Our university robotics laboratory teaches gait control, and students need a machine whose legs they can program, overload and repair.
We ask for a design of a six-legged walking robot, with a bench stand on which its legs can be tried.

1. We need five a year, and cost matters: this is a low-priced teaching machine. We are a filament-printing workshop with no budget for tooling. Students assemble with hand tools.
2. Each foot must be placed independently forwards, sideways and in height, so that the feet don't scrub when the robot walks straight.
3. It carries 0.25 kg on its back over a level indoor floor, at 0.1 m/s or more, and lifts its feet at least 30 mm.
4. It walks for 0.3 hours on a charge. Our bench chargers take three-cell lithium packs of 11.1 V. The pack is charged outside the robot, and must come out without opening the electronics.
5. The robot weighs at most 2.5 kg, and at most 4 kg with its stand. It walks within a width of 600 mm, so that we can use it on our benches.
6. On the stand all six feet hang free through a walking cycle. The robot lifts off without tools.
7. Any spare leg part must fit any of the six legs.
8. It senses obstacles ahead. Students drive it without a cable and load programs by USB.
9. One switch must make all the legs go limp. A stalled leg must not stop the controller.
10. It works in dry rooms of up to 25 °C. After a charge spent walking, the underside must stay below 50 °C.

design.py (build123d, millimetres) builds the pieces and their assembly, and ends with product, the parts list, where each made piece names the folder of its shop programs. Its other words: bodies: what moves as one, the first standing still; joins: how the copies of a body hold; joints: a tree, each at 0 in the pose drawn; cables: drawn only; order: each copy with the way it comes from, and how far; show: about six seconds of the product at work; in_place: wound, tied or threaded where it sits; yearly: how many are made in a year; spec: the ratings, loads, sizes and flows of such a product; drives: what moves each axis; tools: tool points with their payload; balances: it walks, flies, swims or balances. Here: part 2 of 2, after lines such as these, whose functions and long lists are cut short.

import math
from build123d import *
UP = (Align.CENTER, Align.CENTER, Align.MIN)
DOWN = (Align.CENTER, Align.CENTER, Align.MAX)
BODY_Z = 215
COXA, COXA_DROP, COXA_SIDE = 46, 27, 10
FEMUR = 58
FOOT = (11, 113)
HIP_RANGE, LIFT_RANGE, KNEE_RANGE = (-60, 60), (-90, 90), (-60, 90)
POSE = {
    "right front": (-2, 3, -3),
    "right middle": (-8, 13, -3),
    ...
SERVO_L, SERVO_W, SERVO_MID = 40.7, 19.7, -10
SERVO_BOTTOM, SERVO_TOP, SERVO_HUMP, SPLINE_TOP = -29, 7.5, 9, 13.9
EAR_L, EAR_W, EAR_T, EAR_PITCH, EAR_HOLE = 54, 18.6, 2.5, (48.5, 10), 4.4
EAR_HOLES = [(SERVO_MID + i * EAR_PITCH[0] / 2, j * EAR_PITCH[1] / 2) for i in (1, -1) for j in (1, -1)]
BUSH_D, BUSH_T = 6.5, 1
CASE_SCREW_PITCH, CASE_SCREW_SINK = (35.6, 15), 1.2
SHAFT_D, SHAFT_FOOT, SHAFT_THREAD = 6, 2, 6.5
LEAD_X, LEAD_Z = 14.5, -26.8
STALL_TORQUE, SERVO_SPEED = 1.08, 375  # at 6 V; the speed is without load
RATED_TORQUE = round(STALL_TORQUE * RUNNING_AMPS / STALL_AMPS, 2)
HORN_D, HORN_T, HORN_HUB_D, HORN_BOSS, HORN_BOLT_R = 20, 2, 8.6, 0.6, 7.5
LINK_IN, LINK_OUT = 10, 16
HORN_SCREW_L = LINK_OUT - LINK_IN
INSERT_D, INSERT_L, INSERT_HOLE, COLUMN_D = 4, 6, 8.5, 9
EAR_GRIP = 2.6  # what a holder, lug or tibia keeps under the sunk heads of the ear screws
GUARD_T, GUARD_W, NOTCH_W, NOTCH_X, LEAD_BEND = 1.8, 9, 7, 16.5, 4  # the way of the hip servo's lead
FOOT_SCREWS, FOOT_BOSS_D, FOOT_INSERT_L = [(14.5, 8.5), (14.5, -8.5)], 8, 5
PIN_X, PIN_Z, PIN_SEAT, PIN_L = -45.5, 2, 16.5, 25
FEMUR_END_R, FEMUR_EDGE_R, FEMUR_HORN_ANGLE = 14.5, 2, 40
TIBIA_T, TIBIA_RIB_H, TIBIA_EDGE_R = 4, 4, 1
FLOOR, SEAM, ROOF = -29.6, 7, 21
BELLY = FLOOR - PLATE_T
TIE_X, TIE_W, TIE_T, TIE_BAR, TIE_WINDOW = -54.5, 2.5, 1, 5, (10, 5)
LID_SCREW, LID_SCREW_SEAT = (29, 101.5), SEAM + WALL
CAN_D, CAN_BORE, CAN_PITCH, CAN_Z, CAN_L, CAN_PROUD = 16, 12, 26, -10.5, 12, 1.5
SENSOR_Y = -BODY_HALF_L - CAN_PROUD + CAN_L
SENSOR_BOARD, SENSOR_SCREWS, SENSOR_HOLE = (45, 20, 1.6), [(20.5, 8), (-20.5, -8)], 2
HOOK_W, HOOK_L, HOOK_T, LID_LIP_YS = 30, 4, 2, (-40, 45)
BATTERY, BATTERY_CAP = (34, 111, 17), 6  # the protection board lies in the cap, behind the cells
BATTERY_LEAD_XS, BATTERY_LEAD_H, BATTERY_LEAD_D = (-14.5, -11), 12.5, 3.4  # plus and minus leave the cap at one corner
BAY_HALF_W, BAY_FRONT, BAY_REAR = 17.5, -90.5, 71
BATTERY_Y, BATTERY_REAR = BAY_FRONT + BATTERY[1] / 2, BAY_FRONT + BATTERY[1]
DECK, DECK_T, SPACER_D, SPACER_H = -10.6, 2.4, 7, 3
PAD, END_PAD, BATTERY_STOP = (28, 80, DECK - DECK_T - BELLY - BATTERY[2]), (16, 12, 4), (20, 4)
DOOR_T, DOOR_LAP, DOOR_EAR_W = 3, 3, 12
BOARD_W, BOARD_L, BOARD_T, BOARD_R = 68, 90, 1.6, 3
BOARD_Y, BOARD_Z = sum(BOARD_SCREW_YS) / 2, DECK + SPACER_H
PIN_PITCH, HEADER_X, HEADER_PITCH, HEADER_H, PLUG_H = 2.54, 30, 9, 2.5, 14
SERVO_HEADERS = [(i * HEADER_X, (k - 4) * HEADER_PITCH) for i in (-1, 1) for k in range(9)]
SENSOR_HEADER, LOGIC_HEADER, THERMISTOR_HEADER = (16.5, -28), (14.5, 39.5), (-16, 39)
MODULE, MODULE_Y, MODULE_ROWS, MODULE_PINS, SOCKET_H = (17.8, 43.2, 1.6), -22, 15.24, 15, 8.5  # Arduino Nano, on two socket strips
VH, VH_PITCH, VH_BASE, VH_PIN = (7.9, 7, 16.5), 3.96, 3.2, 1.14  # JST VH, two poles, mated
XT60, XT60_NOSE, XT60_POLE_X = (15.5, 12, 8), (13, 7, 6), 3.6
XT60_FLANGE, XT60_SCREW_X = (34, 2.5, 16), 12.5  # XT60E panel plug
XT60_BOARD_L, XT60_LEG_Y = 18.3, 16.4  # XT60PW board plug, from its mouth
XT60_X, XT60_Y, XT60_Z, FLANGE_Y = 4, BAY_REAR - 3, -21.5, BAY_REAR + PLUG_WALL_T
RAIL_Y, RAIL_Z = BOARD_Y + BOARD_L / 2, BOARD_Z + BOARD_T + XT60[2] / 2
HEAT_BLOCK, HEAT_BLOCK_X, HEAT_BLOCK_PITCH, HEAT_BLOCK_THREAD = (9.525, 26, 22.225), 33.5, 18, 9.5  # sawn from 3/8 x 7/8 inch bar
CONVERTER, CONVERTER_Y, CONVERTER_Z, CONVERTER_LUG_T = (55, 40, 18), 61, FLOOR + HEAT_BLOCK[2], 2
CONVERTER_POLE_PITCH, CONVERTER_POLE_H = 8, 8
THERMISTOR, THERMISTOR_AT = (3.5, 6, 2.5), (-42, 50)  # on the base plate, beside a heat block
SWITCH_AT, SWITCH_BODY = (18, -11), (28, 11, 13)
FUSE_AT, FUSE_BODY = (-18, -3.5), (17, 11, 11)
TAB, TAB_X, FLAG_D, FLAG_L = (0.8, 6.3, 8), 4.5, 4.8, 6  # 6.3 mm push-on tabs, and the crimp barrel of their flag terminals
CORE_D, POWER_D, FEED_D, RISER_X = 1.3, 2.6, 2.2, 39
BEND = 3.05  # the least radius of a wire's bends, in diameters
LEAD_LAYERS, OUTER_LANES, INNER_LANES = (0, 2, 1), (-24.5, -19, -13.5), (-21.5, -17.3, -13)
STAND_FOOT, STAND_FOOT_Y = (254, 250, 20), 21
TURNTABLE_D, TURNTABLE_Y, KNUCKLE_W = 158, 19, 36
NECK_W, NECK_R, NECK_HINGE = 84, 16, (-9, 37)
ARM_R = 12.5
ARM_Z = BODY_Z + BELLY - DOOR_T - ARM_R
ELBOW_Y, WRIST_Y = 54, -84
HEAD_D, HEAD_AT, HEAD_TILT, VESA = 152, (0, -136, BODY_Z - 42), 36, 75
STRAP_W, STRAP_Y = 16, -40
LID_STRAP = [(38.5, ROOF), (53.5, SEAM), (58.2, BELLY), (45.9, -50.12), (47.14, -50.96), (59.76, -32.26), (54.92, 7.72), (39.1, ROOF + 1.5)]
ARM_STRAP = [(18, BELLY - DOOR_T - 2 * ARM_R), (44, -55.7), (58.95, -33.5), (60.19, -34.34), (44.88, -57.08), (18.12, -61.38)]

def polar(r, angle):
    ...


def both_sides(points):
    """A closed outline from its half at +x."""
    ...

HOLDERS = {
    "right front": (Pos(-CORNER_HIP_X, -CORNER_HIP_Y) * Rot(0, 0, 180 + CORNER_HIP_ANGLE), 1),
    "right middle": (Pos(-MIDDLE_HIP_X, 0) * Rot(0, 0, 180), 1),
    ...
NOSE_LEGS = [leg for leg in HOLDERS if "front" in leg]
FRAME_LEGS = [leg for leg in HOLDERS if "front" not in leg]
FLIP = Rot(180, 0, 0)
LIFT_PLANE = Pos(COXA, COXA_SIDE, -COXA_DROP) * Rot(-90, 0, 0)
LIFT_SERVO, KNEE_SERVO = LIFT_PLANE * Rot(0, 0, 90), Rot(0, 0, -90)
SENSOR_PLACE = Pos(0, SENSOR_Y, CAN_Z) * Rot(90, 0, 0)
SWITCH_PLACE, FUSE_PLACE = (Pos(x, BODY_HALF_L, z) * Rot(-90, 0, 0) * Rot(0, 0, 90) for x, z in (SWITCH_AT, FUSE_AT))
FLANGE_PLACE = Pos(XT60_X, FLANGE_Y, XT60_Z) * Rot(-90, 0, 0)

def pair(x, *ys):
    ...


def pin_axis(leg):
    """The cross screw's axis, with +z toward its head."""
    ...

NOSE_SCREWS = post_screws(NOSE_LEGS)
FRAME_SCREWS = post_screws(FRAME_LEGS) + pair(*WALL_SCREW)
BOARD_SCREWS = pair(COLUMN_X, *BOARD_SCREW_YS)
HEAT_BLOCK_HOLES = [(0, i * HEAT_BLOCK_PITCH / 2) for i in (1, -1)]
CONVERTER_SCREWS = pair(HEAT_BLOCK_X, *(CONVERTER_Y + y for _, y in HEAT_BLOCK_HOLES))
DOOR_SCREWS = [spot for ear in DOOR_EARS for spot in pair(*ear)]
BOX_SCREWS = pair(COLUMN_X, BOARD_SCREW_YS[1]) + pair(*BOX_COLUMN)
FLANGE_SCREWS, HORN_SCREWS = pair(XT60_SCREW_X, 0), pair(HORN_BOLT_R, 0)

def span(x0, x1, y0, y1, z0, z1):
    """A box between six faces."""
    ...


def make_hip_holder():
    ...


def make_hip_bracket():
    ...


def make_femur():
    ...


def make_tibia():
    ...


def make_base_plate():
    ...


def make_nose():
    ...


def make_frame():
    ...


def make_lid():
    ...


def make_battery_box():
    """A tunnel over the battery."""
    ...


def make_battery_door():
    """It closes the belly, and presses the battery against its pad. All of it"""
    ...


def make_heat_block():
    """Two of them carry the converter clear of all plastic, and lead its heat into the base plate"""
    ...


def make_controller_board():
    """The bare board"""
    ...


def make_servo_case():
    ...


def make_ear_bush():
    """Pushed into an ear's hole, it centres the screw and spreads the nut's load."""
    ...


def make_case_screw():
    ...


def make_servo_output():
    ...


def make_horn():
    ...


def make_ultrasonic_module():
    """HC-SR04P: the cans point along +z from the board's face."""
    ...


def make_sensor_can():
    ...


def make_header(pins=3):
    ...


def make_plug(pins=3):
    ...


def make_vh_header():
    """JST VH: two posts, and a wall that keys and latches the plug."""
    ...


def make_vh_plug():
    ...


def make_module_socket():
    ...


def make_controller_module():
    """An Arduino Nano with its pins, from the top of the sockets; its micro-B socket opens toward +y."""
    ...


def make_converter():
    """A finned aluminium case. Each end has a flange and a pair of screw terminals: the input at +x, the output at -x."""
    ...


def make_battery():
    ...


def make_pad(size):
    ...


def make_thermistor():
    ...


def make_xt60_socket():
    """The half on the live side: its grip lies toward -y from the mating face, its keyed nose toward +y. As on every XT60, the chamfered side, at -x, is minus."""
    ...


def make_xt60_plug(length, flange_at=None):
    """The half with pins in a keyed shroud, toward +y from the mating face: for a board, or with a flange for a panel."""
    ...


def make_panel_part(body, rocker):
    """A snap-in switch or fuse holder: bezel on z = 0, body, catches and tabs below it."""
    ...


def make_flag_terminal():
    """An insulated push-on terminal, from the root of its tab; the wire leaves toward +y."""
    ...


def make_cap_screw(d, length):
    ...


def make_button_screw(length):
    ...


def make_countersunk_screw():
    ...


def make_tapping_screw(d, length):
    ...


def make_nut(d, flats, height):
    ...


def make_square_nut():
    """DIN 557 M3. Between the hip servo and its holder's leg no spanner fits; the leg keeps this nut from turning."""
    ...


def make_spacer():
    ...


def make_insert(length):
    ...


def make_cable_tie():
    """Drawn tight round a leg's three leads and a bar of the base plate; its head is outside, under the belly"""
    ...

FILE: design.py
# ---- Bought pieces: the bench stand

def make_stand_foot():
    w, length, h = STAND_FOOT
    with BuildPart() as foot:
        with BuildSketch(Pos(0, STAND_FOOT_Y)):
            RectangleRounded(w - 12, length - 8, 8)
        extrude(amount=h - 6)
        with BuildSketch(Pos(0, STAND_FOOT_Y, h - 6)):
            RectangleRounded(w, length, 10)
        extrude(amount=6)
        fillet(foot.faces().sort_by(Axis.Z)[-1].edges(), 2.5)
        with Locations((0, TURNTABLE_Y, h)):
            Cylinder(TURNTABLE_D / 2, 3, align=DOWN, mode=Mode.SUBTRACT)
    return foot.part


def make_stand_turntable():
    top, (y, z) = STAND_FOOT[2], NECK_HINGE
    with BuildPart() as table:
        with Locations((0, TURNTABLE_Y, top - 3)):
            Cylinder(TURNTABLE_D / 2, 3.5, align=UP)
        with BuildSketch(Plane.YZ):
            with Locations((y, z)):
                Circle(NECK_R - 1)
                Rectangle(2 * NECK_R - 2, z - top, align=(Align.CENTER, Align.MAX))
        extrude(amount=KNUCKLE_W / 2, both=True)
    return table.part


def make_stand_neck():
    with BuildPart() as neck:
        with BuildSketch(Plane.YZ):
            with Locations(NECK_HINGE):
                Circle(NECK_R)
            with Locations((ELBOW_Y, ARM_Z)):
                Circle(ARM_R - 0.5)
            make_hull()
        extrude(amount=NECK_W / 2, both=True)
        fillet(neck.faces().filter_by(Axis.X).edges(), 2.5)
        with BuildSketch(Plane.YZ):
            with Locations(NECK_HINGE):
                Circle(NECK_R + 4)
            with Locations((ELBOW_Y, ARM_Z)):
                Circle(ARM_R + 12)
        extrude(amount=KNUCKLE_W / 2, both=True, mode=Mode.SUBTRACT)
    return neck.part


def make_stand_arm():
    """The robot lies on this arm"""
    with BuildPart() as arm:
        with BuildSketch(Plane.YZ):
            with Locations(((ELBOW_Y + WRIST_Y) / 2, ARM_Z)):
                SlotCenterToCenter(ELBOW_Y - WRIST_Y, 2 * ARM_R)
        extrude(amount=KNUCKLE_W / 2, both=True)
        add(span(-NECK_W / 2, NECK_W / 2, WRIST_Y + 20, ELBOW_Y - 24, ARM_Z - ARM_R + 4, ARM_Z + ARM_R))
    return arm.part


HEAD_PLACE = Pos(HEAD_AT) * Rot(-HEAD_TILT, 0, 0)


def stand_plate_outline(grow=0):
    with BuildSketch() as outline:
        Circle(46 + grow)
        with GridLocations(VESA - 6, VESA - 6, 2, 2):
            RectangleRounded(22 + 2 * grow, 22 + 2 * grow, 8 + grow)
        Rectangle(VESA + 6 + 2 * grow, VESA + 6 + 2 * grow)
    return outline.sketch


def make_stand_head():
    """A ribbed dish, open toward -z, with a fork on its back."""
    r = HEAD_D / 2
    wrist = (HEAD_PLACE.inverse() * Pos(0, WRIST_Y, ARM_Z)).position
    fence = stand_plate_outline(2.2) - stand_plate_outline(1)
    with BuildPart() as head:
        with BuildSketch(Plane.XZ):
            Polygon((0, 6), (24, 6), (26, -2), (30, -2), (30, 3), (r - 14, 2), (r - 10, -2), (r - 0.5, -2), (r, -0.5), (r - 2.5, 2), (r - 16, 5), (30, 8), (0, 8), align=None)
        revolve()
        with BuildSketch(Plane.XY.offset(-2)):
            with PolarLocations(r - 27, 12, 15):
                Rectangle(36, 1.2)
            with PolarLocations(r - 17, 6, 0):
                Rectangle(7, 9)
                Rectangle(4.6, 6.6, mode=Mode.SUBTRACT)
        extrude(amount=5.5)
        extrude(Pos(0, 0, -3) * fence, 6.5)  # a low wall round the steel plate
        with BuildSketch(Plane.YZ.offset(KNUCKLE_W / 2)):
            with Locations((wrist.Y, wrist.Z)):
                Circle(ARM_R - 2)
                Rectangle(2 * ARM_R - 4, wrist.Z - 4, align=(Align.CENTER, Align.MAX))
        cheek = extrude(amount=8)
        mirror(cheek, Plane.YZ)
    return head.part


def make_stand_plate():
    """The head's steel plate, with VESA 75 holes."""
    outline = stand_plate_outline()
    with BuildPart() as plate:
        with BuildSketch(Plane.XY.offset(-2)):
            add(outline)
            Circle(26, mode=Mode.SUBTRACT)
            with GridLocations(VESA, VESA, 2, 2):
                Circle(2.3, mode=Mode.SUBTRACT)
            with PolarLocations(36, 8, 22.5):
                Rectangle(4, 9, mode=Mode.SUBTRACT)
        extrude(amount=-2)
        with Locations((38, 0, -4)), GridLocations(0, 34, 1, 2):  # two lugs bent out of it
            Box(2, 4, 7, align=DOWN)
    return plate.part


def make_strap(half):
    """One half of the hook-and-loop strap that holds the robot on the arm"""
    with BuildPart() as strap:
        with BuildSketch(Plane.XZ.offset(-STRAP_Y)):
            Polygon(*both_sides(half), align=None)
        extrude(amount=STRAP_W / 2, both=True)
    return strap.part


# ---- Where each copy sits, what it moves with, and how it goes in

PLACES, BODIES, JOINS, JOINTS, DRIVES, CABLES = {}, {"stand": [], "body": []}, [], [], [], []
BODY = Pos(0, 0, BODY_Z)
# The screws of the legs shake and clamp plastic, so they are set with a thread lock that plastics bear.
EAR_SCREW, HORN_SCREW, CROSS_SCREW, SHORT_SCREW = (f"{kind} screw, thread lock" for kind in ("Ear", "Horn", "Cross", "Short"))


def copy(piece, place, body="body"):
    PLACES.setdefault(piece, []).append(place)
    name = f"{piece}-{len(PLACES[piece])}"
    BODIES.setdefault(body, []).append(name)
    return name


def point(place, *xyz):
    return (place * Pos(*xyz)).position


def way(place, *xyz):
    return point(place, *xyz) - place.position


def put(names, place=None, travel=30, side=1):
    """A step that brings copies in from the +z side of a place (side -1: from the other)."""
    return {"put": names, **({"from": way(place, 0, 0, side), "travel": travel} if place else {})}


def screws(piece, place, spots, body="body"):
    """Copies on the plane of a place, and the step that puts them in."""
    return put([copy(piece, place * Pos(p), body) for p in spots], place, 40 if piece == CROSS_SCREW else 16)


def inserts(host, place, spots, piece="Insert"):
    step = screws(piece, place, spots)
    JOINS.extend([name, host, "press"] for name in step["put"])
    return step


def under(spots):
    return [(x, -y) for x, y in spots]


def servo_steps(case_at, shaft_at, case_body, shaft_body):
    """A servo, the group in which it gets its four bushes, and the steps for the screws and nuts on its ears.

    The screws are drawn to 0.15 N m, which puts 14 MPa on bush and ear."""
    case, shaft = copy("Servo case", case_at, case_body), copy("Servo output", shaft_at, shaft_body)
    covers = [copy("Servo case screw", case_at * Pos(SERVO_MID, 0, SERVO_BOTTOM + CASE_SCREW_SINK) * spot * FLIP, case_body) for spot in GridLocations(*CASE_SCREW_PITCH, 2, 2).local_locations]
    bushes = [copy("Ear bush", case_at * Pos(x, y, -EAR_T) * FLIP, case_body) for x, y in EAR_HOLES]
    JOINS.extend([bush, case, "press"] for bush in bushes)
    group = {"group": case, "steps": [put([case, shaft, *covers]), {"put": bushes, "path": [way(case_at, 0, 0, -6), way(case_at, 0, 25, 0)]}]}
    bolts = screws(EAR_SCREW, case_at * Pos(0, 0, EAR_GRIP), EAR_HOLES, case_body)
    nuts, at_hip = [], case_body == "body"
    for x, y in EAR_HOLES:
        nut = copy("Square nut" if at_hip and x > 0 else "Ear nut", case_at * Pos(x, y, -EAR_T - BUSH_T) * FLIP, case_body)
        nuts.append({"put": [nut], "path": [way(case_at, 0, 0, -9), way(case_at, 0, 4 * y, 0) if at_hip else way(case_at, x - SERVO_MID, 0, 0)]})
    return [case, shaft], group, [bolts, *nuts]


def horn_steps(piece, at, body):
    return [put([copy(piece, at, body)], at, 10), screws(HORN_SCREW, at * Pos(0, 0, LINK_OUT), HORN_SCREWS, body)]


def shaft_screw(at, body):
    return screws(SHORT_SCREW, at * Pos(0, 0, LINK_OUT + HORN_BOSS), [(0, 0)], body)


def leg_frames(leg):
    hip, lift, knee = POSE[leg]
    holder = BODY * HOLDERS[leg][0]
    coxa = holder * Rot(0, 0, hip)
    femur = coxa * LIFT_PLANE * Rot(0, 0, -lift)
    return holder, coxa, femur, femur * Pos(FEMUR, 0) * Rot(0, 0, -knee)


CREAM_BRACKETS, BLACK_HIP_HORNS = ("right front", "right rear", "left rear"), ("right front", "left middle")


def build_leg(leg):
    """Places one leg. Gives the steps that fit its hip to the body, and those that hang the leg on the hip."""
    holder, coxa, femur, tibia = leg_frames(leg)
    coxa_body, femur_body, tibia_body = (f"{leg} {link}" for link in ("coxa", "femur", "tibia"))
    lift_horn, knee_horn = (femur * Pos(x, 0) * Rot(0, 0, FEMUR_HORN_ANGLE) for x in (0, FEMUR))

    hip_servo, hip_group, hip_bolts = servo_steps(holder, coxa, "body", coxa_body)
    mount = copy("Hip holder", holder)
    hip_steps = [
        {"group": f"{leg} hip", "steps": [
            put([mount]), inserts(mount, holder * Pos(0, 0, FLOOR) * FLIP, FOOT_SCREWS, "Short insert"),
            inserts(mount, holder * Pos(PIN_X, INSERT_L / 2, PIN_Z) * Rot(-90, 0, 0), [(0, 0)]),
            hip_group, {"put": [f"@{hip_servo[0]}"], "path": [(0, 0, -17), way(holder, -70, 0, 0)]}, *hip_bolts]},
        {"put": [f"@{leg} hip"], "from": way(holder, 1, 0, 0), "travel": 80},
        screws(CROSS_SCREW, BODY * pin_axis(leg) * Pos(0, 0, PIN_SEAT), [(0, 0)]),
        screws(SHORT_SCREW, holder * Pos(0, 0, BELLY) * FLIP, FOOT_SCREWS),
    ]

    lift_servo, lift_group, lift_bolts = servo_steps(coxa * LIFT_SERVO, lift_horn, coxa_body, femur_body)
    knee_servo, knee_group, knee_bolts = servo_steps(tibia * KNEE_SERVO, knee_horn, tibia_body, femur_body)
    bracket = copy("Cream hip bracket" if leg in CREAM_BRACKETS else "Hip bracket", coxa, coxa_body)
    leg_steps = [
        {"group": f"{leg} leg", "steps": [
            put([bracket]), *horn_steps("Horn" if leg in BLACK_HIP_HORNS else "Lime horn", coxa, coxa_body),
            lift_group, put([f"@{lift_servo[0]}"], femur, 45, -1), *lift_bolts,
            {"group": femur_body, "steps": [put([copy("Femur", femur, femur_body)]), *horn_steps("Horn", lift_horn, femur_body), *horn_steps("Horn", knee_horn, femur_body)]},
            put([f"@{femur_body}"], femur, 15), shaft_screw(lift_horn, femur_body),
            {"group": tibia_body, "steps": [put([copy("Tibia", tibia, tibia_body)]), knee_group, put([f"@{knee_servo[0]}"], tibia, 20, -1), *knee_bolts]},
            put([f"@{tibia_body}"], tibia, 15, -1), shaft_screw(knee_horn, femur_body),
        ]},
        put([f"@{leg} leg"], coxa, 15), shaft_screw(coxa, coxa_body),
    ]

    axes = (("hip", "body", coxa_body, coxa, 1, HIP_RANGE, hip_servo), ("lift", coxa_body, femur_body, femur, -1, LIFT_RANGE, lift_servo), ("knee", femur_body, tibia_body, tibia, -1, KNEE_RANGE, knee_servo))
    for (axis, on, moves, place, sense, limits, servo), angle in zip(axes, POSE[leg]):
        JOINTS.append({"name": f"{leg} {axis}", "type": "hinge", "on": on, "moves": moves, "at": point(place, 0, 0, SERVO_TOP), "axis": way(place, 0, 0, sense), "range": [a - angle for a in limits]})
        DRIVES.append({"joint": f"{leg} {axis}", "by": servo, "rated": RATED_TORQUE, "peak": STALL_TORQUE, "speed": SERVO_SPEED, "brake": False})
    return hip_steps, leg_steps


LEG_STEPS = {leg: build_leg(leg) for leg in POSE}

FLOOR_DOWN, BELLY_DOWN = (BODY * Pos(0, 0, z) * FLIP for z in (FLOOR, BELLY))
BOARD, CONVERTER_PLACE = BODY * Pos(0, BOARD_Y, BOARD_Z), BODY * Pos(0, CONVERTER_Y, CONVERTER_Z)
BOARD_TOP = BOARD * Pos(0, 0, BOARD_T)
# The battery's pair has its chamfer, minus, at +x. The 6 V pair has it at -x, where pad 1 of the board's J1 lies.
XT60_PLACE, RAIL_PLACE = BODY * Pos(XT60_X, XT60_Y, XT60_Z) * Rot(0, 180, 0), BODY * Pos(0, RAIL_Y, RAIL_Z) * FLIP
END_PAD_PLACE = BODY * Pos(BAY_HALF_W - BATTERY_STOP[0] / 2, BATTERY_REAR + END_PAD[2], (FLOOR + DECK - DECK_T) / 2) * Rot(-90, 0, 0)
# The flag terminals, on the fuse holder's lower and upper tab, then on the switch's. The current comes from -x to a lower tab, and leaves the upper toward +x.
FLAGS = [(host, BODY * place * Pos(i * TAB_X, 0, -body[2]) * Rot(0, 0, 90 - 90 * i))
         for host, place, body in (("Fuse holder-1", FUSE_PLACE, FUSE_BODY), ("Power switch-1", SWITCH_PLACE, SWITCH_BODY)) for i in (1, -1)]


def flag_step(host, place, *aside):
    name = copy("Flag terminal", place)
    JOINS.append([name, host, "press"])
    return {"put": [name], "path": [(0, -TAB[2] - 1, 0), *aside, (0, 0, 40)]}


def header_steps(header, plug, spots, turn=0, base=HEADER_H):
    pins = [copy(header, BOARD_TOP * Pos(p) * Rot(0, 0, turn)) for p in spots]
    plugs = [copy(plug, BOARD_TOP * Pos(*p, base) * Rot(0, 0, turn)) for p in spots]
    JOINS.extend([name, "Controller board-1", "solder"] for name in pins)
    JOINS.extend([a, b, "press"] for a, b in zip(plugs, pins))  # plugs grip by their sprung contacts
    return put(pins, BODY, 10), put(plugs, BODY, 25)


HEADER_STEPS, PLUG_STEPS = zip(header_steps("Servo header", "Servo plug", SERVO_HEADERS), header_steps("Sensor header", "Sensor plug", [SENSOR_HEADER], 90),
                               header_steps("Logic header", "Logic plug", [LOGIC_HEADER], 180, VH_BASE),
                               header_steps("Thermistor header", "Thermistor plug", [THERMISTOR_HEADER], 90))
TIES = [copy("Cable tie", BODY * place) for place, _ in HOLDERS.values()]

ROBOT_STEPS = [
    put([copy("Base plate", BODY)]),
    {"group": "box", "steps": [
        put([copy("Battery box", BODY)]),
        inserts("Battery box-1", FLOOR_DOWN, under(DOOR_SCREWS + BOX_SCREWS)), inserts("Battery box-1", BODY * Pos(0, 0, DECK), BOARD_SCREWS),
        inserts("Battery box-1", BODY * FLANGE_PLACE, FLANGE_SCREWS),
        put([copy("Battery pad", BODY * Pos(0, BATTERY_Y, DECK - DECK_T))], BODY, 25, -1),
        put([copy("End pad", END_PAD_PLACE)], BODY, 25, -1),
        put([copy("Battery plug", XT60_PLACE)], FLANGE_PLACE, 25), screws("Button screw", BODY * FLANGE_PLACE * Pos(0, 0, XT60_FLANGE[1]), FLANGE_SCREWS)]},
    put(["@box"], BODY), screws("Button screw", BELLY_DOWN, under(BOX_SCREWS)),
    # Both faces of each heat block take a film of thermal paste. Its screws have a short grip, and so a thread lock.
    put([copy("Heat block", BODY * Pos(*p, FLOOR)) for p in pair(HEAT_BLOCK_X, CONVERTER_Y)], BODY), screws(SHORT_SCREW, BELLY_DOWN, under(CONVERTER_SCREWS)),
    # The thermistor is set in heat-conducting glue.
    put([copy("Thermistor", BODY * Pos(*THERMISTOR_AT, FLOOR))], BODY),
    # The link from fuse to switch and the switch's lead are pushed on at the bench, and the battery's lead once the frame is down.
    {"group": "frame", "steps": [
        put([copy("Frame", BODY)]),
        inserts("Frame-1", FLOOR_DOWN, under(FRAME_SCREWS)), inserts("Frame-1", BODY * Pos(0, 0, SEAM), pair(*LID_SCREW)),
        put([copy("Power switch", BODY * SWITCH_PLACE), copy("Fuse holder", BODY * FUSE_PLACE)], SWITCH_PLACE, 25),
        *(flag_step(*flag) for flag in FLAGS[1:])]},
    put(["@frame"], BODY, 50), screws("Button screw", BELLY_DOWN, under(FRAME_SCREWS)),
    flag_step(*FLAGS[0], (-11, 0, 0)),
    *(step for leg in FRAME_LEGS for step in LEG_STEPS[leg][0]),
    {"group": "nose", "steps": [
        put([copy("Nose", BODY)]),
        inserts("Nose-1", FLOOR_DOWN, under(NOSE_SCREWS)),
        put([copy("Ultrasonic module", BODY * SENSOR_PLACE), *(copy("Sensor can", BODY * SENSOR_PLACE * Pos(p)) for p in pair(CAN_PITCH / 2, 0))], SENSOR_PLACE, 35, -1),
        screws("Sensor screw", BODY * SENSOR_PLACE * Pos(0, 0, -SENSOR_BOARD[2]) * FLIP, under(SENSOR_SCREWS))]},
    # The controller module plugs into two socket strips. A USB plug in it so lies 10 mm over the board, above all parts in its way.
    {"group": "board", "steps": [
        put([copy("Controller board", BOARD)]), *HEADER_STEPS, put([copy("Rail header", RAIL_PLACE)], BODY, 10),
        put([copy("Module socket", BOARD_TOP * Pos(p)) for p in pair(MODULE_ROWS / 2, MODULE_Y)], BODY, 10),
        put([copy("Controller module", BOARD_TOP * Pos(0, MODULE_Y, SOCKET_H))], BODY, 20)]},
    screws("Board spacer", BODY * Pos(0, 0, DECK), BOARD_SCREWS), put(["@board"], BODY, 40), screws("Button screw", BODY * Pos(0, 0, BOARD_Z + BOARD_T), BOARD_SCREWS),
    # The converter goes in with its 6 V lead clamped and the plug hanging free. Then its input wires are clamped, and the plug is pushed home.
    put([copy("Converter", CONVERTER_PLACE)], BODY, 40), screws(SHORT_SCREW, BODY * Pos(0, 0, CONVERTER_Z + CONVERTER_LUG_T), CONVERTER_SCREWS),
    {"put": [copy("Rail plug", RAIL_PLACE)], "path": [(0, XT60_NOSE[1] + 0.5, 0), (0, 0, 15)]},
    {"put": ["@nose"], "from": (0, -1, 0), "travel": 60}, screws("Button screw", BELLY_DOWN, under(NOSE_SCREWS)),
    *(step for leg in NOSE_LEGS for step in LEG_STEPS[leg][0]),
    *(step for leg in POSE for step in LEG_STEPS[leg][1]),
    *PLUG_STEPS,
    # Each tie is passed round its bar, drawn tight and cut off from below.
    {"put": TIES, "in_place": "tied"},
    {"put": [copy("Lid", BODY)], "path": [(0, HOOK_L + 1, 0), (0, 0, 40)]},
    screws("Button screw", BODY * Pos(0, 0, LID_SCREW_SEAT), pair(*LID_SCREW)),
    # With the robot on its back, the battery is plugged in while it lies over its bay; then it is laid in, its leads fall into an S, and it is shut in.
    # It comes out the same way, and is charged outside the robot on a bench charger for 3S LiPo packs.
    {"put": [copy("Battery socket", XT60_PLACE)], "path": [(0, -XT60_NOSE[1] - 1, 0), (0, 0, -16)]},
    put([copy("Battery", BODY * Pos(0, BATTERY_Y, BELLY))], BODY, BATTERY[2] + 1, -1),
    put([copy("Battery door", BODY)], BODY, 10, -1), screws("Door screw", BODY * Pos(0, 0, BELLY - DOOR_T) * FLIP, under(DOOR_SCREWS)),
]
STAND = [copy(f"Stand {part}", HEAD_PLACE if part in ("head", "plate") else Pos(), "stand") for part in ("foot", "turntable", "neck", "arm", "head", "plate")]
# The strap's upper half goes with the body, its lower half with the stand.
STRAP = [copy("Lid strap", BODY), copy("Arm strap", BODY, "stand")]
# Once the strap's halves are peeled apart, the robot is lifted off to walk. No guide joins robot and stand
JOINTS.insert(0, {"name": "off the stand", "type": "slide", "on": "stand", "moves": "body", "at": (0, 0, ARM_Z + ARM_R), "axis": (0, 0, 1), "range": [0, 60], "loose": True})
# The pads stick by themselves. The XT60 halves and the module's sockets grip by their sprung contacts
JOINS += [*([pad, "Battery box-1", "glue"] for pad in ("Battery pad-1", "End pad-1")), ["Thermistor-1", "Base plate-1", "glue"], ["Power switch-1", "Frame-1", "snap"], ["Fuse holder-1", "Frame-1", "snap"],
          ["Battery socket-1", "Battery plug-1", "press"], ["Rail header-1", "Controller board-1", "solder"], ["Rail plug-1", "Rail header-1", "press"],
          *(join for k in (1, 2) for join in ([f"Module socket-{k}", "Controller board-1", "solder"], ["Controller module-1", f"Module socket-{k}", "press"])),
          *([tie, "Base plate-1", "tie"] for tie in TIES), ["Lid strap-1", "Lid-1", "tie"], ["Arm strap-1", "Stand arm-1", "tie"]]


# ---- Wiring
# Rails:
#   11.1 V, 5 A walking, 10 A with all servos at rated torque, 28 A with all stalled: battery with its protection board, XT60, 15 A fuse,
#     30 A power switch (it cuts every drive), converter input; 14 AWG, 30 A terminals. The fuse passes a start; its rating is 24 A
#     on the 6 V side, under the converter's lasting 25 A. The robot has no charge inlet.
#   6 V, 25 A lasting and 50 A for 10 s: converter output by an XT60 (60 A peak) to J1 of the controller board, and by its shunts and planes
#     to the servo headers; 14 AWG. The servos take 7 A walking, 16 A all at rated torque, and 45 A all stalled.
#     U3 reads the shunts: after 1 s over 20 A the controller stops all pulses, so that the servos go slack, and sounds its buzzer.
#   Logic feed, 11.1 V, 0.1 A: converter input to J21, with its own 0.5 A fuse on the board; one 18 AWG core, the return is J1's.
#     A dip of the 6 V rail doesn't reach the controller. It reads the pack here: at 10.5 V it sounds its buzzer and sets the robot down.
#     U4 and the thermistor are fed from here too, so the power switch resets them even with a USB lead plugged in.
#   3.3 V, 0.1 A: the controller module's own regulator; pulse drivers, current monitor and sensor.
# Servos (0.4 A on average, 0.9 A at rated torque, 2.5 A stalled; driver and potentiometer inside, no brake), each on a three-core
# 22 AWG lead behind a resettable fuse of its own (F1 to F18: 1.1 A hold, 1.95 A trip, so a stall opens it):
#   right legs from the front: headers J2 to J10, pulse driver U1; left legs: J11 to J19, U2.
#   The leads are cut or spliced to length, and each ends in one plug
# Ultrasonic module: four-core lead to J20.
# Thermistor: two-core lead to J22. At 46 C, or if the lead is broken, the dual comparator U4 turns off the outputs of U1 and U2,
#   whatever the program does, until the power switch is turned off and on.
# Heat: at 87 % the converter loses 6.3 W walking, and 14.5 W with all servos at rated torque. On heat blocks and base plate (4 K/W, 234 J/K in all)
#   it reaches 46 C and 61 C by the end of a charge in a room of 25 C. It touches no plastic; the plate reaches 43 C and, without U4's stop, 55 C.
# The loom, of thin-wall wire, is soldered and crimped on the bench. In the body it is only pushed onto the tabs of fuse holder and switch,
# and clamped, with ferrules, in the converter's screw terminals. Each wire lies in a loop or an S, which gives the travel of its plug or terminal.

RED, DARK = "#d8341c rubber", "black rubber"
SERVO_CORES = ("#f2a516 rubber", "#e0481e rubber", "#5a3324 rubber")  # signal, 6 V, ground
PLUG_TOP = BOARD_Z + BOARD_T + HEADER_H + PLUG_H
X, Y, Z = Vector(1, 0, 0), Vector(0, 1, 0), Vector(0, 0, 1)
# Over the joints' whole ranges, a lift lead needs 140 mm outside its tie, and a knee lead 215.
# The free loop of each knee lead, in its coxa's coordinates.
KNEE_LOOPS = {
    "right front": [(92, -30, -6), (68, -29, -14), (44, -28, -24)],
    "right middle": [(88, -29, -4), (77, -28, -26), (62, -27, -56), (40, -28, -66)],
    "right rear": [(26, -33, 22), (42, -32, -8), (54, -32, -46), (40, -32, -66)],
    "left front": [(100, -31, -46), (84, -33, -69), (56, -40, -65), (37, -53, -35)],
    "left middle": [(60, -33, -64), (62, -56, -60), (51, -75, -52)],
    "left rear": [(92, -31, -24), (70, -30, -42), (44, -30, -44)],
}
# Spare length of lift (1) and knee (2) leads, in a bight beside the holder
BIGHTS = {
    ("right front", 1): [(12, -43, -38), (-4, -38, -22)], ("right front", 2): [(30, -48, -28), (13, -63, -27), (-4, -46, -22)],
    ("right middle", 1): [(10, -48, -42), (-5, -42, -24)],
    ("left middle", 1): [(7, -51, -40), (-7, -43, -22)], ("left middle", 2): [(6, -92, -38), (-8, -74, -26), (-11, -42, -22)],
    ("left rear", 1): [(-8, -52, -38), (-14, -48, -18), (-10, -30, -12)], ("left rear", 2): [(-4, -68, -40), (-22, -64, -28), (-16, -38, -22)],
}
DRAPED = {("left front", 1): [(75, -168, -24), (58, -150, -14)], ("left front", 2): [(43, -200, -8), (37, -194, 3), (38, -170, -2), (43, -140, -15)]}


def ribbon(finishes, route, sides, d=CORE_D, pitches=(CORE_D, CORE_D)):
    """A flat lead, core by core. route: (body, point, heading), with None where the lead finds its own heading.

    sides: the direction across the cores at both ends, and wherever else it is set, by the point's number."""
    spots = [p for _, p, _ in route]
    chords = [b - a for a, b in zip(spots, spots[1:])]
    free = [None, *(a.normalized() * b.length + b.normalized() * a.length for a, b in zip(chords, chords[1:])), None]
    headings = [(own if given is None else given).normalized() for (_, _, given), own in zip(route, free)]
    across = [sides[0]]
    for a, b in zip(headings, headings[1:]):
        across.append((across[-1] - (a + b) * (across[-1].dot(b) / (1 + a.dot(b)))).normalized())
    # The twist that tie and plug ask for is spread along the lead.
    run, twists = [sum(c.length for c in chords[:k]) for k in range(len(spots))], [0]
    for start, end in zip(sides, list(sides)[1:]):
        angle = math.degrees(math.atan2(across[end].cross(sides[end]).dot(headings[end]), across[end].dot(sides[end])))
        turn = (angle - twists[start] + 180) % 360 - 180
        twists += [twists[start] + turn * (run[k] - run[start]) / (run[end] - run[start]) for k in range(start + 1, end + 1)]
    for core, finish in enumerate(finishes):
        through = []
        for k, ((body, spot, _), heading, side, twist) in enumerate(zip(route, headings, across, twists)):
            pitch = pitches[0] if k == 0 else pitches[1] if k == len(spots) - 1 else d
            side = side.rotate(Axis((0, 0, 0), heading), twist)
            through.append([body, spot + side * (pitch * (core - (len(finishes) - 1) / 2)), heading])
        CABLES.append({"d": d, "finish": finish, "through": through})


def along(place, *points, body="body"):
    """Points of a route in a place's coordinates: x, y, z and, if it is set, a heading."""
    return [(body, point(place, *p[:3]), way(place, *p[3]) if p[3:] else None) for p in points]


def servo_leads(leg):
    holder, coxa, _, tibia = leg_frames(leg)
    hip, side, row = POSE[leg][0], 1 if "left" in leg else -1, ("front", "middle", "rear").index(leg.split()[1])

    def round_holder(k, z0, z1):
        """From beside the bracket's wall, round the holder's outer end."""
        if (leg, k) in DRAPED:
            return along(BODY, *DRAPED[leg, k])
        angles = range(hip - 55, -90, -42)
        return along(holder, *BIGHTS.get((leg, k), [(*polar(33, a), z0 + (z1 - z0) * (i + 1) / (len(angles) + 1)) for i, a in enumerate(angles)]))

    for k, (servo, body) in enumerate(((holder, "body"), (coxa * LIFT_SERVO, f"{leg} coxa"), (tibia * KNEE_SERVO, f"{leg} tibia"))):
        layer, route = LEAD_LAYERS[k], along(servo, (LEAD_X, 0, LEAD_Z, X), body=body)
        z, tied = OUTER_LANES[layer], FLOOR + (layer + 0.5) * CORE_D
        if k == 0:
            # The hip lead turns down behind the holder's guard and back under the arm, 12 mm inside the bracket's sweep
            turn = [polar(LEAD_BEND, a) for a in (45, 0, -45, -90)]
            route += along(holder, *((LEAD_X + u, 0, LEAD_Z - LEAD_BEND + v, (v, 0, -u)) for u, v in turn))
            route += along(holder, (6, -2, BELLY - 2.8), (-4, -11.5, BELLY - 2.6), (-12.5, -18, FLOOR - 1.5))
        elif k == 1:
            route += along(coxa, (43, -20, -49), (33, -25, -47), body=body) + round_holder(k, -44, z)
        else:
            route += along(servo, (LEAD_X + 5.5, 0.5, LEAD_Z - 5.5), body=body)
            route += along(coxa, *KNEE_LOOPS[leg], body=f"{leg} coxa") + round_holder(k, KNEE_LOOPS[leg][-1][2], z)
        route += along(holder, (-22, -17, z, (-1, 0.35, 0)), (-35, -9.5, z), (PIN_X, -1.5, (z + 2 * tied) / 3), (TIE_X + 2, 0, tied, -X), (TIE_X - 2, 0, tied, -X))
        sides = {0: way(servo, 0, 1, 0), len(route) - 2: way(holder, 0, -1, 0), len(route) - 1: way(holder, 0, -1, 0)}
        # Inside, each lead runs along the wall, rises beside its header and arches over into its plug; the upper lead rises first.
        x, y = SERVO_HEADERS[9 * (side > 0) + 3 * row + (layer if row else 2 - layer)]
        y, z, onward = y + BOARD_Y, INNER_LANES[layer], -Y if row else Y
        lane = ([(29.5, -81.5, 0.3), (34.5, -74.5, 0.8)], [(35, -3, 0.2), (33.5, -12, 0.7)],
                [(31, 84.8, 0.03), (33.5, 80.5, 0.08), (39, 77, 0.2), (42.8, 70.5, 0.4), (43, 54, 0.9), (RISER_X + 1, 30, 1)])[row]
        route += along(BODY, *((side * u, v, tied + share * (z - tied)) for u, v, share in lane))
        if row == 2 or layer != 2:
            route += along(BODY, (side * (RISER_X - (row < 2)), y - 8 * onward.Y, z, onward))
        route += along(BODY, (side * RISER_X, y, z + 9, Z), (side * RISER_X, y, PLUG_TOP, Z), ((side * RISER_X + x) / 2, y, PLUG_TOP + (RISER_X - HEADER_X) / 2, -X * side), (x, y, PLUG_TOP, -Z))
        ribbon(SERVO_CORES, route, {**sides, len(route) - 1: -Y}, pitches=(CORE_D, PIN_PITCH))


def wire(finish, *corners, d=POWER_D):
    """A power wire in the body: straight from corner to corner, with a round bend at each."""
    corners = [point(BODY, *p) for p in corners]
    runs = [(b - a).normalized() for a, b in zip(corners, corners[1:])]
    through = [["body", corners[0], runs[0]]]
    for corner, a, b in zip(corners[1:], runs, runs[1:]):
        half = math.radians(a.get_angle(b)) / 2
        back, inward = BEND * d * math.tan(half), BEND * d * (1 / math.cos(half) - 1)
        bend = [(corner - a * back, a), (corner + (b - a).normalized() * inward, (a + b).normalized()), (corner + b * back, b)]
        through += [["body", spot, heading] for spot, heading in bend if min((spot - end).length for end in (through[-1][1], corners[-1])) > 0.5]
    CABLES.append({"d": d, "finish": finish, "through": [*through, ["body", corners[-1], runs[-1]]]})


def xt60_poles(place, y):
    """Plus and minus of an XT60 in the body, at y from its mating face; minus is on the chamfered side."""
    return (point(BODY.inverse() * place, i * XT60_POLE_X, y, 0) for i in (1, -1))

def body_wiring():
    fuse_in, fuse_out, switch_in, switch_out = (point(BODY.inverse() * place, 0, FLAG_L, -TAB[2] - FLAG_D / 2) for _, place in FLAGS)
    in_plus, in_minus, out_plus, out_minus = (Vector(i * CONVERTER[0] / 2, CONVERTER_Y + j * CONVERTER_POLE_PITCH / 2, CONVERTER_Z + CONVERTER_POLE_H) for i in (1, -1) for j in (-1, 1))
    # The battery's leads are 42 and 45 mm long: they reach the plug while the pack is out of its bay.
    for finish, x, (y0, y1), pole in zip((RED, DARK), BATTERY_LEAD_XS, ((41.5, 46), (35, 37)), xt60_poles(XT60_PLACE, -XT60[1])):
        z = BELLY + BATTERY_LEAD_H
        wire(finish, (x, BATTERY_REAR, z), (x, y0, z), (pole.X, y1, pole.Z), pole, d=BATTERY_LEAD_D)
    plus, minus = xt60_poles(XT60_PLACE, FLANGE_Y + XT60_FLANGE[1] - XT60_Y)
    wire(RED, plus, plus + Y * 15.5, (fuse_in.X - 8.5, plus.Y + 15.5, plus.Z), fuse_in - X * 8.5, fuse_in)
    wire(RED, fuse_out, (0, fuse_out.Y, fuse_out.Z), (0, switch_in.Y, switch_in.Z), switch_in)
    wire(RED, switch_out, (in_plus.X + 13.5, switch_out.Y, switch_out.Z), in_plus + X * 13.5, in_plus)
    wire(DARK, minus, minus + Y * 8.5, minus + Vector(24, 8.5, 0), (in_minus.X + 6, minus.Y + 8.5, in_minus.Z + 1), in_minus + X * 8.5, in_minus)
    # The 6 V leads run round the converter's corner, so that their plug can be drawn off and lifted out.
    for finish, pole, back, terminal, out in zip((RED, DARK), xt60_poles(RAIL_PLACE, -XT60[1]), (12, 8.5), (out_plus, out_minus), (12, 15.5)):
        wire(finish, pole, pole + Y * back, (terminal.X - out, pole.Y + back, terminal.Z), terminal - X * out, terminal)
    feed, top = in_plus + Z * (POWER_D + FEED_D) / 2, Vector(LOGIC_HEADER[0] - VH_PITCH / 2, BOARD_Y + LOGIC_HEADER[1], BOARD_Z + BOARD_T + VH[2])
    wire(RED, feed, feed + X * 8, feed + Vector(8, -18, 0), top + Vector(8, 12, 6.8), top + Z * 6.8, top, d=FEED_D)
    x, y = SENSOR_HEADER[0], BOARD_Y + SENSOR_HEADER[1]
    route = along(BODY, (0, SENSOR_Y + SENSOR_BOARD[2] + 6, CAN_Z + 7.5, Y), (4, -83.5, 0), (13, -77, 8.5), (x, y - 5.5, PLUG_TOP + 5.5, Y), (x, y, PLUG_TOP, -Z))
    # Supply, trigger, echo, ground. The module stands with its pins at the top, so its supply pin is at +x, and the lead makes half a turn.
    ribbon((RED, "yellow rubber", "green rubber", DARK), route, {0: -X, len(route) - 1: X}, 1.1, (PIN_PITCH, PIN_PITCH))
    # The thermistor's lead runs under the servo leads, rises behind the bulkhead and arches over it into its plug.
    (u, v), (x, y) = THERMISTOR_AT, THERMISTOR_HEADER
    y, z = y + BOARD_Y, FLOOR + THERMISTOR[2] / 2
    route = along(BODY, (u, v - THERMISTOR[1] / 2, z, -Y), (-39.5, 34, z + 0.8, (0.35, -1, 0)), (-34, 23, -18, Z), (-34, 23, 4, Z), (x, y + 5.5, PLUG_TOP + 5.5, -Y), (x, y, PLUG_TOP, -Z))
    ribbon((DARK, DARK), route, {0: X, len(route) - 1: X}, 1.1, (1.1, PIN_PITCH))


for each in POSE:
    servo_leads(each)
body_wiring()


# The lone middle foot of a tripod bears 10.5 N, so it stands under the middle of its femur, where lift and knee share the moment.
# With the payload on, no servo is then asked more than 0.32 N m anywhere in the stride.
MIDDLE_REACH, CORNER_REACH, STANCE_DEPTH, STRIDE, STEP_HEIGHT, GAIT_CYCLES = 74, 86, 150, 70, 40, 4
BEAT = 0.28  # seconds; a stride in two beats walks at 0.125 m/s
TRIPOD = ("right front", "left middle", "right rear")


def leg_angles(leg, back, up):
    """Joint values that set a foot so far behind and above its standing place."""
    foot = Vector(MIDDLE_REACH if "middle" in leg else CORNER_REACH, 0, up - STANCE_DEPTH) + way(HOLDERS[leg][0].inverse(), 0, back, 0)
    side, radius = COXA_SIDE + TIBIA_T / 2, math.hypot(foot.X, foot.Y)
    hip = math.atan2(foot.Y, foot.X) - math.asin(side / radius)
    out, high, shin = math.sqrt(radius**2 - side**2) - COXA, foot.Z + COXA_DROP, math.hypot(*FOOT)
    reach = math.hypot(out, high)
    lift = math.atan2(high, out) + math.acos((FEMUR**2 + reach**2 - shin**2) / (2 * FEMUR * reach))
    knee = math.acos((FEMUR**2 + shin**2 - reach**2) / (2 * FEMUR * shin)) - math.pi / 2 - math.atan2(*FOOT)
    return {f"{leg} {axis}": round(math.degrees(a) - drawn, 1) for axis, a, drawn in zip(("hip", "lift", "knee"), (hip, lift, knee), POSE[leg])}


def gait(beat):
    """One tripod pushes back while the other swings forward."""
    path = [(0, 0), (STRIDE / 2, 0), (0, STEP_HEIGHT), (-STRIDE / 2, 0)]
    return {joint: value for leg in POSE for joint, value in leg_angles(leg, *path[(beat + 2 * (leg in TRIPOD)) % 4]).items()}


SHOW = [{"move": gait(0), "seconds": 1.2}, *({"move": gait(beat + 1), "seconds": BEAT} for beat in range(4 * GAIT_CYCLES))]


if __name__ == "__main__":
    def at(name, piece):
        return [place * piece for place in PLACES[name]]

    bracket, horn = make_hip_bracket(), make_horn()
    assembly = Compound(children=[
        BODY * make_base_plate(),  # Base plate-1
        BODY * make_frame(),  # Frame-1
        BODY * make_nose(),  # Nose-1
        BODY * make_lid(),  # Lid-1
        BODY * make_battery_box(),  # Battery box-1
        BODY * make_battery_door(),  # Battery door-1
        BOARD * make_controller_board(),  # Controller board-1
        *at("Heat block", make_heat_block()),  # Heat block
        *at("Hip holder", make_hip_holder()),  # Hip holder
        *at("Hip bracket", bracket),  # Hip bracket
        *at("Cream hip bracket", bracket),  # Cream hip bracket
        *at("Femur", make_femur()),  # Femur
        *at("Tibia", make_tibia()),  # Tibia
        *at("Servo case", make_servo_case()),  # Servo case
        *at("Servo output", make_servo_output()),  # Servo output
        *at("Servo case screw", make_case_screw()),  # Servo case screw
        *at("Ear bush", make_ear_bush()),  # Ear bush
        *at("Horn", horn),  # Horn
        *at("Lime horn", horn),  # Lime horn
        *at("Ultrasonic module", make_ultrasonic_module()),  # Ultrasonic module
        *at("Sensor can", make_sensor_can()),  # Sensor can
        *at("Converter", make_converter()),  # Converter
        *at("Battery", make_battery()),  # Battery
        *at("Battery pad", make_pad(PAD)),  # Battery pad
        *at("End pad", make_pad(END_PAD)),  # End pad
        *at("Thermistor", make_thermistor()),  # Thermistor
        *at("Battery socket", make_xt60_socket()),  # Battery socket
        *at("Battery plug", make_xt60_plug(FLANGE_Y + XT60_FLANGE[1] - XT60_Y, FLANGE_Y - XT60_Y)),  # Battery plug
        *at("Rail plug", make_xt60_socket()),  # Rail plug
        *at("Rail header", make_xt60_plug(XT60_BOARD_L)),  # Rail header
        *at("Logic header", make_vh_header()),  # Logic header
        *at("Logic plug", make_vh_plug()),  # Logic plug
        *at("Flag terminal", make_flag_terminal()),  # Flag terminal
        *at("Module socket", make_module_socket()),  # Module socket
        *at("Controller module", make_controller_module()),  # Controller module
        *at("Power switch", make_panel_part(SWITCH_BODY, rocker=True)),  # Power switch
        *at("Fuse holder", make_panel_part(FUSE_BODY, rocker=False)),  # Fuse holder
        *at("Servo header", make_header(3)),  # Servo header
        *at("Servo plug", make_plug(3)),  # Servo plug
        *at("Sensor header", make_header(4)),  # Sensor header
        *at("Sensor plug", make_plug(4)),  # Sensor plug
        *at("Thermistor header", make_header(2)),  # Thermistor header
        *at("Thermistor plug", make_plug(2)),  # Thermistor plug
        *at("Cable tie", make_cable_tie()),  # Cable tie
        *at(EAR_SCREW, make_cap_screw(3, 12)),  # Ear screw, thread lock
        *at("Ear nut", make_nut(3, 5.5, 2.4)),  # Ear nut
        *at("Square nut", make_square_nut()),  # Square nut
        *at(HORN_SCREW, make_cap_screw(2, HORN_SCREW_L)),  # Horn screw, thread lock
        *at(CROSS_SCREW, make_cap_screw(3, PIN_L)),  # Cross screw, thread lock
        *at("Button screw", make_button_screw(10)),  # Button screw
        *at("Door screw", make_countersunk_screw()),  # Door screw
        *at(SHORT_SCREW, make_button_screw(8)),  # Short screw, thread lock
        *at("Sensor screw", make_tapping_screw(1.8, 8)),  # Sensor screw
        *at("Board spacer", make_spacer()),  # Board spacer
        *at("Insert", make_insert(INSERT_L)),  # Insert
        *at("Short insert", make_insert(FOOT_INSERT_L)),  # Short insert
        Pos() * make_stand_foot(),  # Stand foot-1
        Pos() * make_stand_turntable(),  # Stand turntable-1
        Pos() * make_stand_neck(),  # Stand neck-1
        Pos() * make_stand_arm(),  # Stand arm-1
        HEAD_PLACE * make_stand_head(),  # Stand head-1
        HEAD_PLACE * make_stand_plate(),  # Stand plate-1
        BODY * make_strap(LID_STRAP),  # Lid strap-1
        BODY * make_strap(ARM_STRAP),  # Arm strap-1
    ])

SERVO = "hobby servo MG996R, 6 V, 1.08 N m stall, metal gears, potentiometer feedback"
SENSOR = "ultrasonic distance sensor module HC-SR04P, 3.3 to 5 V, 3 mA"
HORN = "servo disc horn, 25 teeth, 20 mm"
MONITOR_STAND = "folding monitor stand, VESA 75, friction hinges"
BLACK, CREAM, LIME = "#26282a plastic", "#eeeed6 plastic", "#b9e619 plastic"

product = {
    "name": "Hexapod walking robot",
    "yearly": 5,
    "pieces": {
        "Base plate": {"folder": "base_plate", "material": "aluminium 5052-H32", "finish": "black anodised aluminium"},
        "Heat block": {"folder": "heat_block", "material": "aluminium 6061-T6", "finish": "aluminium",
                       "threads": [{"male": False, "d": 3, "pitch": 0.5, "from": [x, y, z], "to": [x, y, abs(z - HEAT_BLOCK_THREAD)]} for x, y in HEAT_BLOCK_HOLES for z in (0, HEAT_BLOCK[2])]},
        "Frame": {"folder": "frame", "material": "PLA", "finish": BLACK},
        "Nose": {"folder": "nose", "material": "PLA", "finish": BLACK},
        "Lid": {"folder": "lid", "material": "PLA", "finish": BLACK},
        "Battery box": {"folder": "battery_box", "material": "PLA", "finish": BLACK},
        "Battery door": {"folder": "battery_door", "material": "PLA", "finish": BLACK},
        "Controller board": {"folder": "controller_board", "material": "FR4", "finish": "#1f6b45 plastic"},
        "Hip holder": {"folder": "hip_holder", "material": "PLA", "finish": CREAM},
        "Hip bracket": {"folder": "hip_bracket", "material": "PLA", "finish": "white plastic"},
        "Cream hip bracket": {"folder": "hip_bracket", "material": "PLA", "finish": CREAM},
        "Femur": {"folder": "femur", "material": "PLA", "finish": LIME},
        "Tibia": {"folder": "tibia", "material": "PLA", "finish": "#17335f plastic"},
        "Servo case": {"bought": SERVO, "finish": "black plastic", "material": "PA6", "grams": 50.2},
        "Servo output": {"bought": SERVO, "finish": "brass", "material": "brass C360", "grams": 2,
                         "threads": [{"male": False, "d": 3, "pitch": 0.5, "from": [0, 0, SPLINE_TOP], "to": [0, 0, SPLINE_TOP - SHAFT_THREAD]}]},
        "Servo case screw": {"bought": SERVO, "finish": "stainless steel", "grams": 0.7},
        "Ear bush": {"bought": "nylon flanged bush for M3, shank 4.4 x 2, flange 6.5 x 1", "finish": "black plastic", "material": "PA6", "grams": 0.05},
        "Horn": {"bought": HORN, "finish": "black plastic", "material": "PA6-GF30", "grams": 1},
        "Lime horn": {"bought": HORN, "finish": LIME, "material": "PA6-GF30", "grams": 1},
        "Ultrasonic module": {"bought": SENSOR, "finish": "#4a4d50 plastic", "grams": 6},
        "Sensor can": {"bought": SENSOR, "finish": "aluminium", "grams": 1.5},
        "Converter": {"bought": "step-down converter (servo BEC) 11.1 V to 6 V, 25 A lasting, 50 A for 10 s, finned aluminium case 55 x 40 x 18 with two flanges, screw terminals", "finish": "aluminium", "grams": 74},
        "Battery": {"bought": "LiPo battery pack 3S 11.1 V 1.5 Ah 25C, 111 x 34 x 17, with a 30 A protection and balancing board and thermistor in its end cap", "finish": "#2d5fb0 plastic", "grams": 130},
        "Battery pad": {"bought": "self-adhesive foam pad 80 x 28 x 3, squeezed to 1.9", "finish": "black rubber", "material": "foam", "grams": 1},
        "End pad": {"bought": "self-adhesive foam pad 16 x 12 x 6, squeezed to 4", "finish": "black rubber", "material": "foam", "grams": 0.2},
        "Thermistor": {"bought": "NTC thermistor 10 kohm, 1 %, in a flat case 6 x 3.5 x 2.5, with a two-core lead", "finish": "black plastic", "grams": 0.3},
        **{name: {"bought": f"{kind}, 30 A lasting, 60 A peak", "finish": "yellow plastic", "material": "PA6", "grams": grams}
           for name, kind, grams in (("Battery socket", "XT60 socket", 3), ("Battery plug", "XT60E panel plug", 5), ("Rail plug", "XT60 socket", 3), ("Rail header", "XT60PW board plug", 4))},
        "Logic header": {"bought": "pin header JST VH 1 x 2, 3.96 mm, 10 A", "finish": "white plastic", "material": "brass C260", "grams": 0.5},
        "Logic plug": {"bought": "crimp plug JST VH 1 x 2, 3.96 mm, 10 A", "finish": "white plastic", "material": "PA6", "grams": 0.8},
        "Controller module": {"bought": "controller module Arduino Nano RP2040 Connect with pin headers, 5 to 21 V, 0.1 A", "finish": "#16708a plastic", "material": "FR4", "grams": 6},
        "Module socket": {"bought": "socket strip 1 x 15, 2.54 mm, 8.5 high, 3 A", "finish": "black plastic", "material": "brass C260", "grams": 1},
        "Flag terminal": {"bought": "insulated push-on flag terminal 6.3 x 0.8, 30 A", "finish": "blue plastic", "material": "brass C260", "grams": 1},
        "Power switch": {"bought": "snap-in rocker switch 30 A 12 V DC, cut-out 28.2 x 11.2", "finish": "red plastic", "material": "PA6", "grams": 7},
        "Fuse holder": {"bought": "snap-in fuse holder 30 A with 15 A mini blade fuse, cut-out 17.2 x 11.2", "finish": "black plastic", "material": "PA6", "grams": 5},
        **{f"{use} header": {"bought": f"pin header 1 x {pins}, 2.54 mm, 3 A", "finish": "black plastic", "material": "brass C260", "grams": 0.2} for use, pins in (("Servo", 3), ("Sensor", 4), ("Thermistor", 2))},
        **{f"{use} plug": {"bought": f"crimp plug 1 x {pins}, 2.54 mm, 3 A", "finish": "black plastic", "material": "PA6", "grams": 0.4} for use, pins in (("Servo", 3), ("Sensor", 4), ("Thermistor", 2))},
        EAR_SCREW: {"bought": "ISO4762 M3x12", "finish": "stainless steel"},
        "Ear nut": {"bought": "ISO4032 M3"},
        "Square nut": {"bought": "square nut DIN 557 M3", "finish": "zinc steel", "material": "mild steel S235", "grams": 0.4,
                       "threads": [{"male": False, "d": 3, "pitch": 0.5, "from": [0, 0, 0], "to": [0, 0, 2.4]}]},
        HORN_SCREW: {"bought": "thread-forming socket cap screw DIN 7500 E M2 x 6", "finish": "stainless steel", "material": "stainless steel 304", "grams": 0.25,
                     "threads": [{"male": True, "d": 2, "pitch": -0.4, "from": [0, 0, 0], "to": [0, 0, -HORN_SCREW_L]}]},
        CROSS_SCREW: {"bought": f"ISO4762 M3x{PIN_L}", "finish": "stainless steel"},
        "Button screw": {"bought": "ISO7380 M3x10", "finish": "stainless steel"},
        "Door screw": {"bought": "ISO10642 M3x12", "finish": "stainless steel"},
        SHORT_SCREW: {"bought": "ISO7380 M3x8", "finish": "stainless steel"},
        "Sensor screw": {"bought": "TAPPING 1.8x8"},
        "Board spacer": {"bought": "nylon spacer for M3, 7 x 3.2 x 3", "finish": "white plastic", "material": "PA6", "grams": 0.1},
        "Insert": {"bought": "INSERT M3x6"},
        "Short insert": {"bought": "INSERT M3x5"},
        "Cable tie": {"bought": "cable tie 2.5 x 100, cut off at its head", "finish": "black plastic", "material": "PA6", "grams": 0.1},
        "Stand foot": {"bought": MONITOR_STAND, "finish": "#e4e7e2 plastic", "material": "ABS", "grams": 600},
        "Stand turntable": {"bought": MONITOR_STAND, "finish": "#9ba19f plastic", "material": "ABS", "grams": 130},
        "Stand neck": {"bought": MONITOR_STAND, "finish": "#e4e7e2 plastic", "material": "ABS", "grams": 190},
        "Stand arm": {"bought": MONITOR_STAND, "finish": "#e4e7e2 plastic", "material": "ABS", "grams": 140},
        "Stand head": {"bought": MONITOR_STAND, "finish": "#9ba19f plastic", "material": "ABS", "grams": 70},
        "Stand plate": {"bought": MONITOR_STAND, "finish": "zinc steel", "material": "steel DC01", "grams": 70},
        "Lid strap": {"bought": "hook-and-loop tape 16 wide, loop side, 240 long", "finish": "black plastic", "material": "PA6", "grams": 2},
        "Arm strap": {"bought": "hook-and-loop tape 16 wide, hook side, 142 long", "finish": "black plastic", "material": "PA6", "grams": 1},
    },
    "bodies": BODIES,
    "joins": JOINS,
    "joints": JOINTS,
    "drives": DRIVES,
    "cables": CABLES,
    "order": [put(STAND), {"group": "robot", "steps": ROBOT_STEPS}, {"put": ["@robot"], "from": (0, 0, 1), "travel": 220}, *({"put": [half], "in_place": "tied"} for half in STRAP)],
    "tools": [{"on": "Lid-1", "at": [0, 0, BODY_Z + ROOF], "payload_kg": 0.25}],
    "balances": True,
    "show": SHOW,
    # Mass: an estimate of 2.0 kg for the robot, and 1.2 kg for its stand. Power and run time are estimates too.
    "spec": {"grams": 3200, "volts": 11.1, "watts": 45, "run_hours": 0.3,
             # On the floor, the lone middle foot of a tripod bears nearly half of the loaded robot. On the stand the feet bear nothing.
             "loads": [{"on": "Tibia-2", "newtons": 11, "way": [0, 0, 1], "at": point(leg_frames("right middle")[3], FOOT[0], FOOT[1] - 2, TIBIA_T / 2)}]},
}
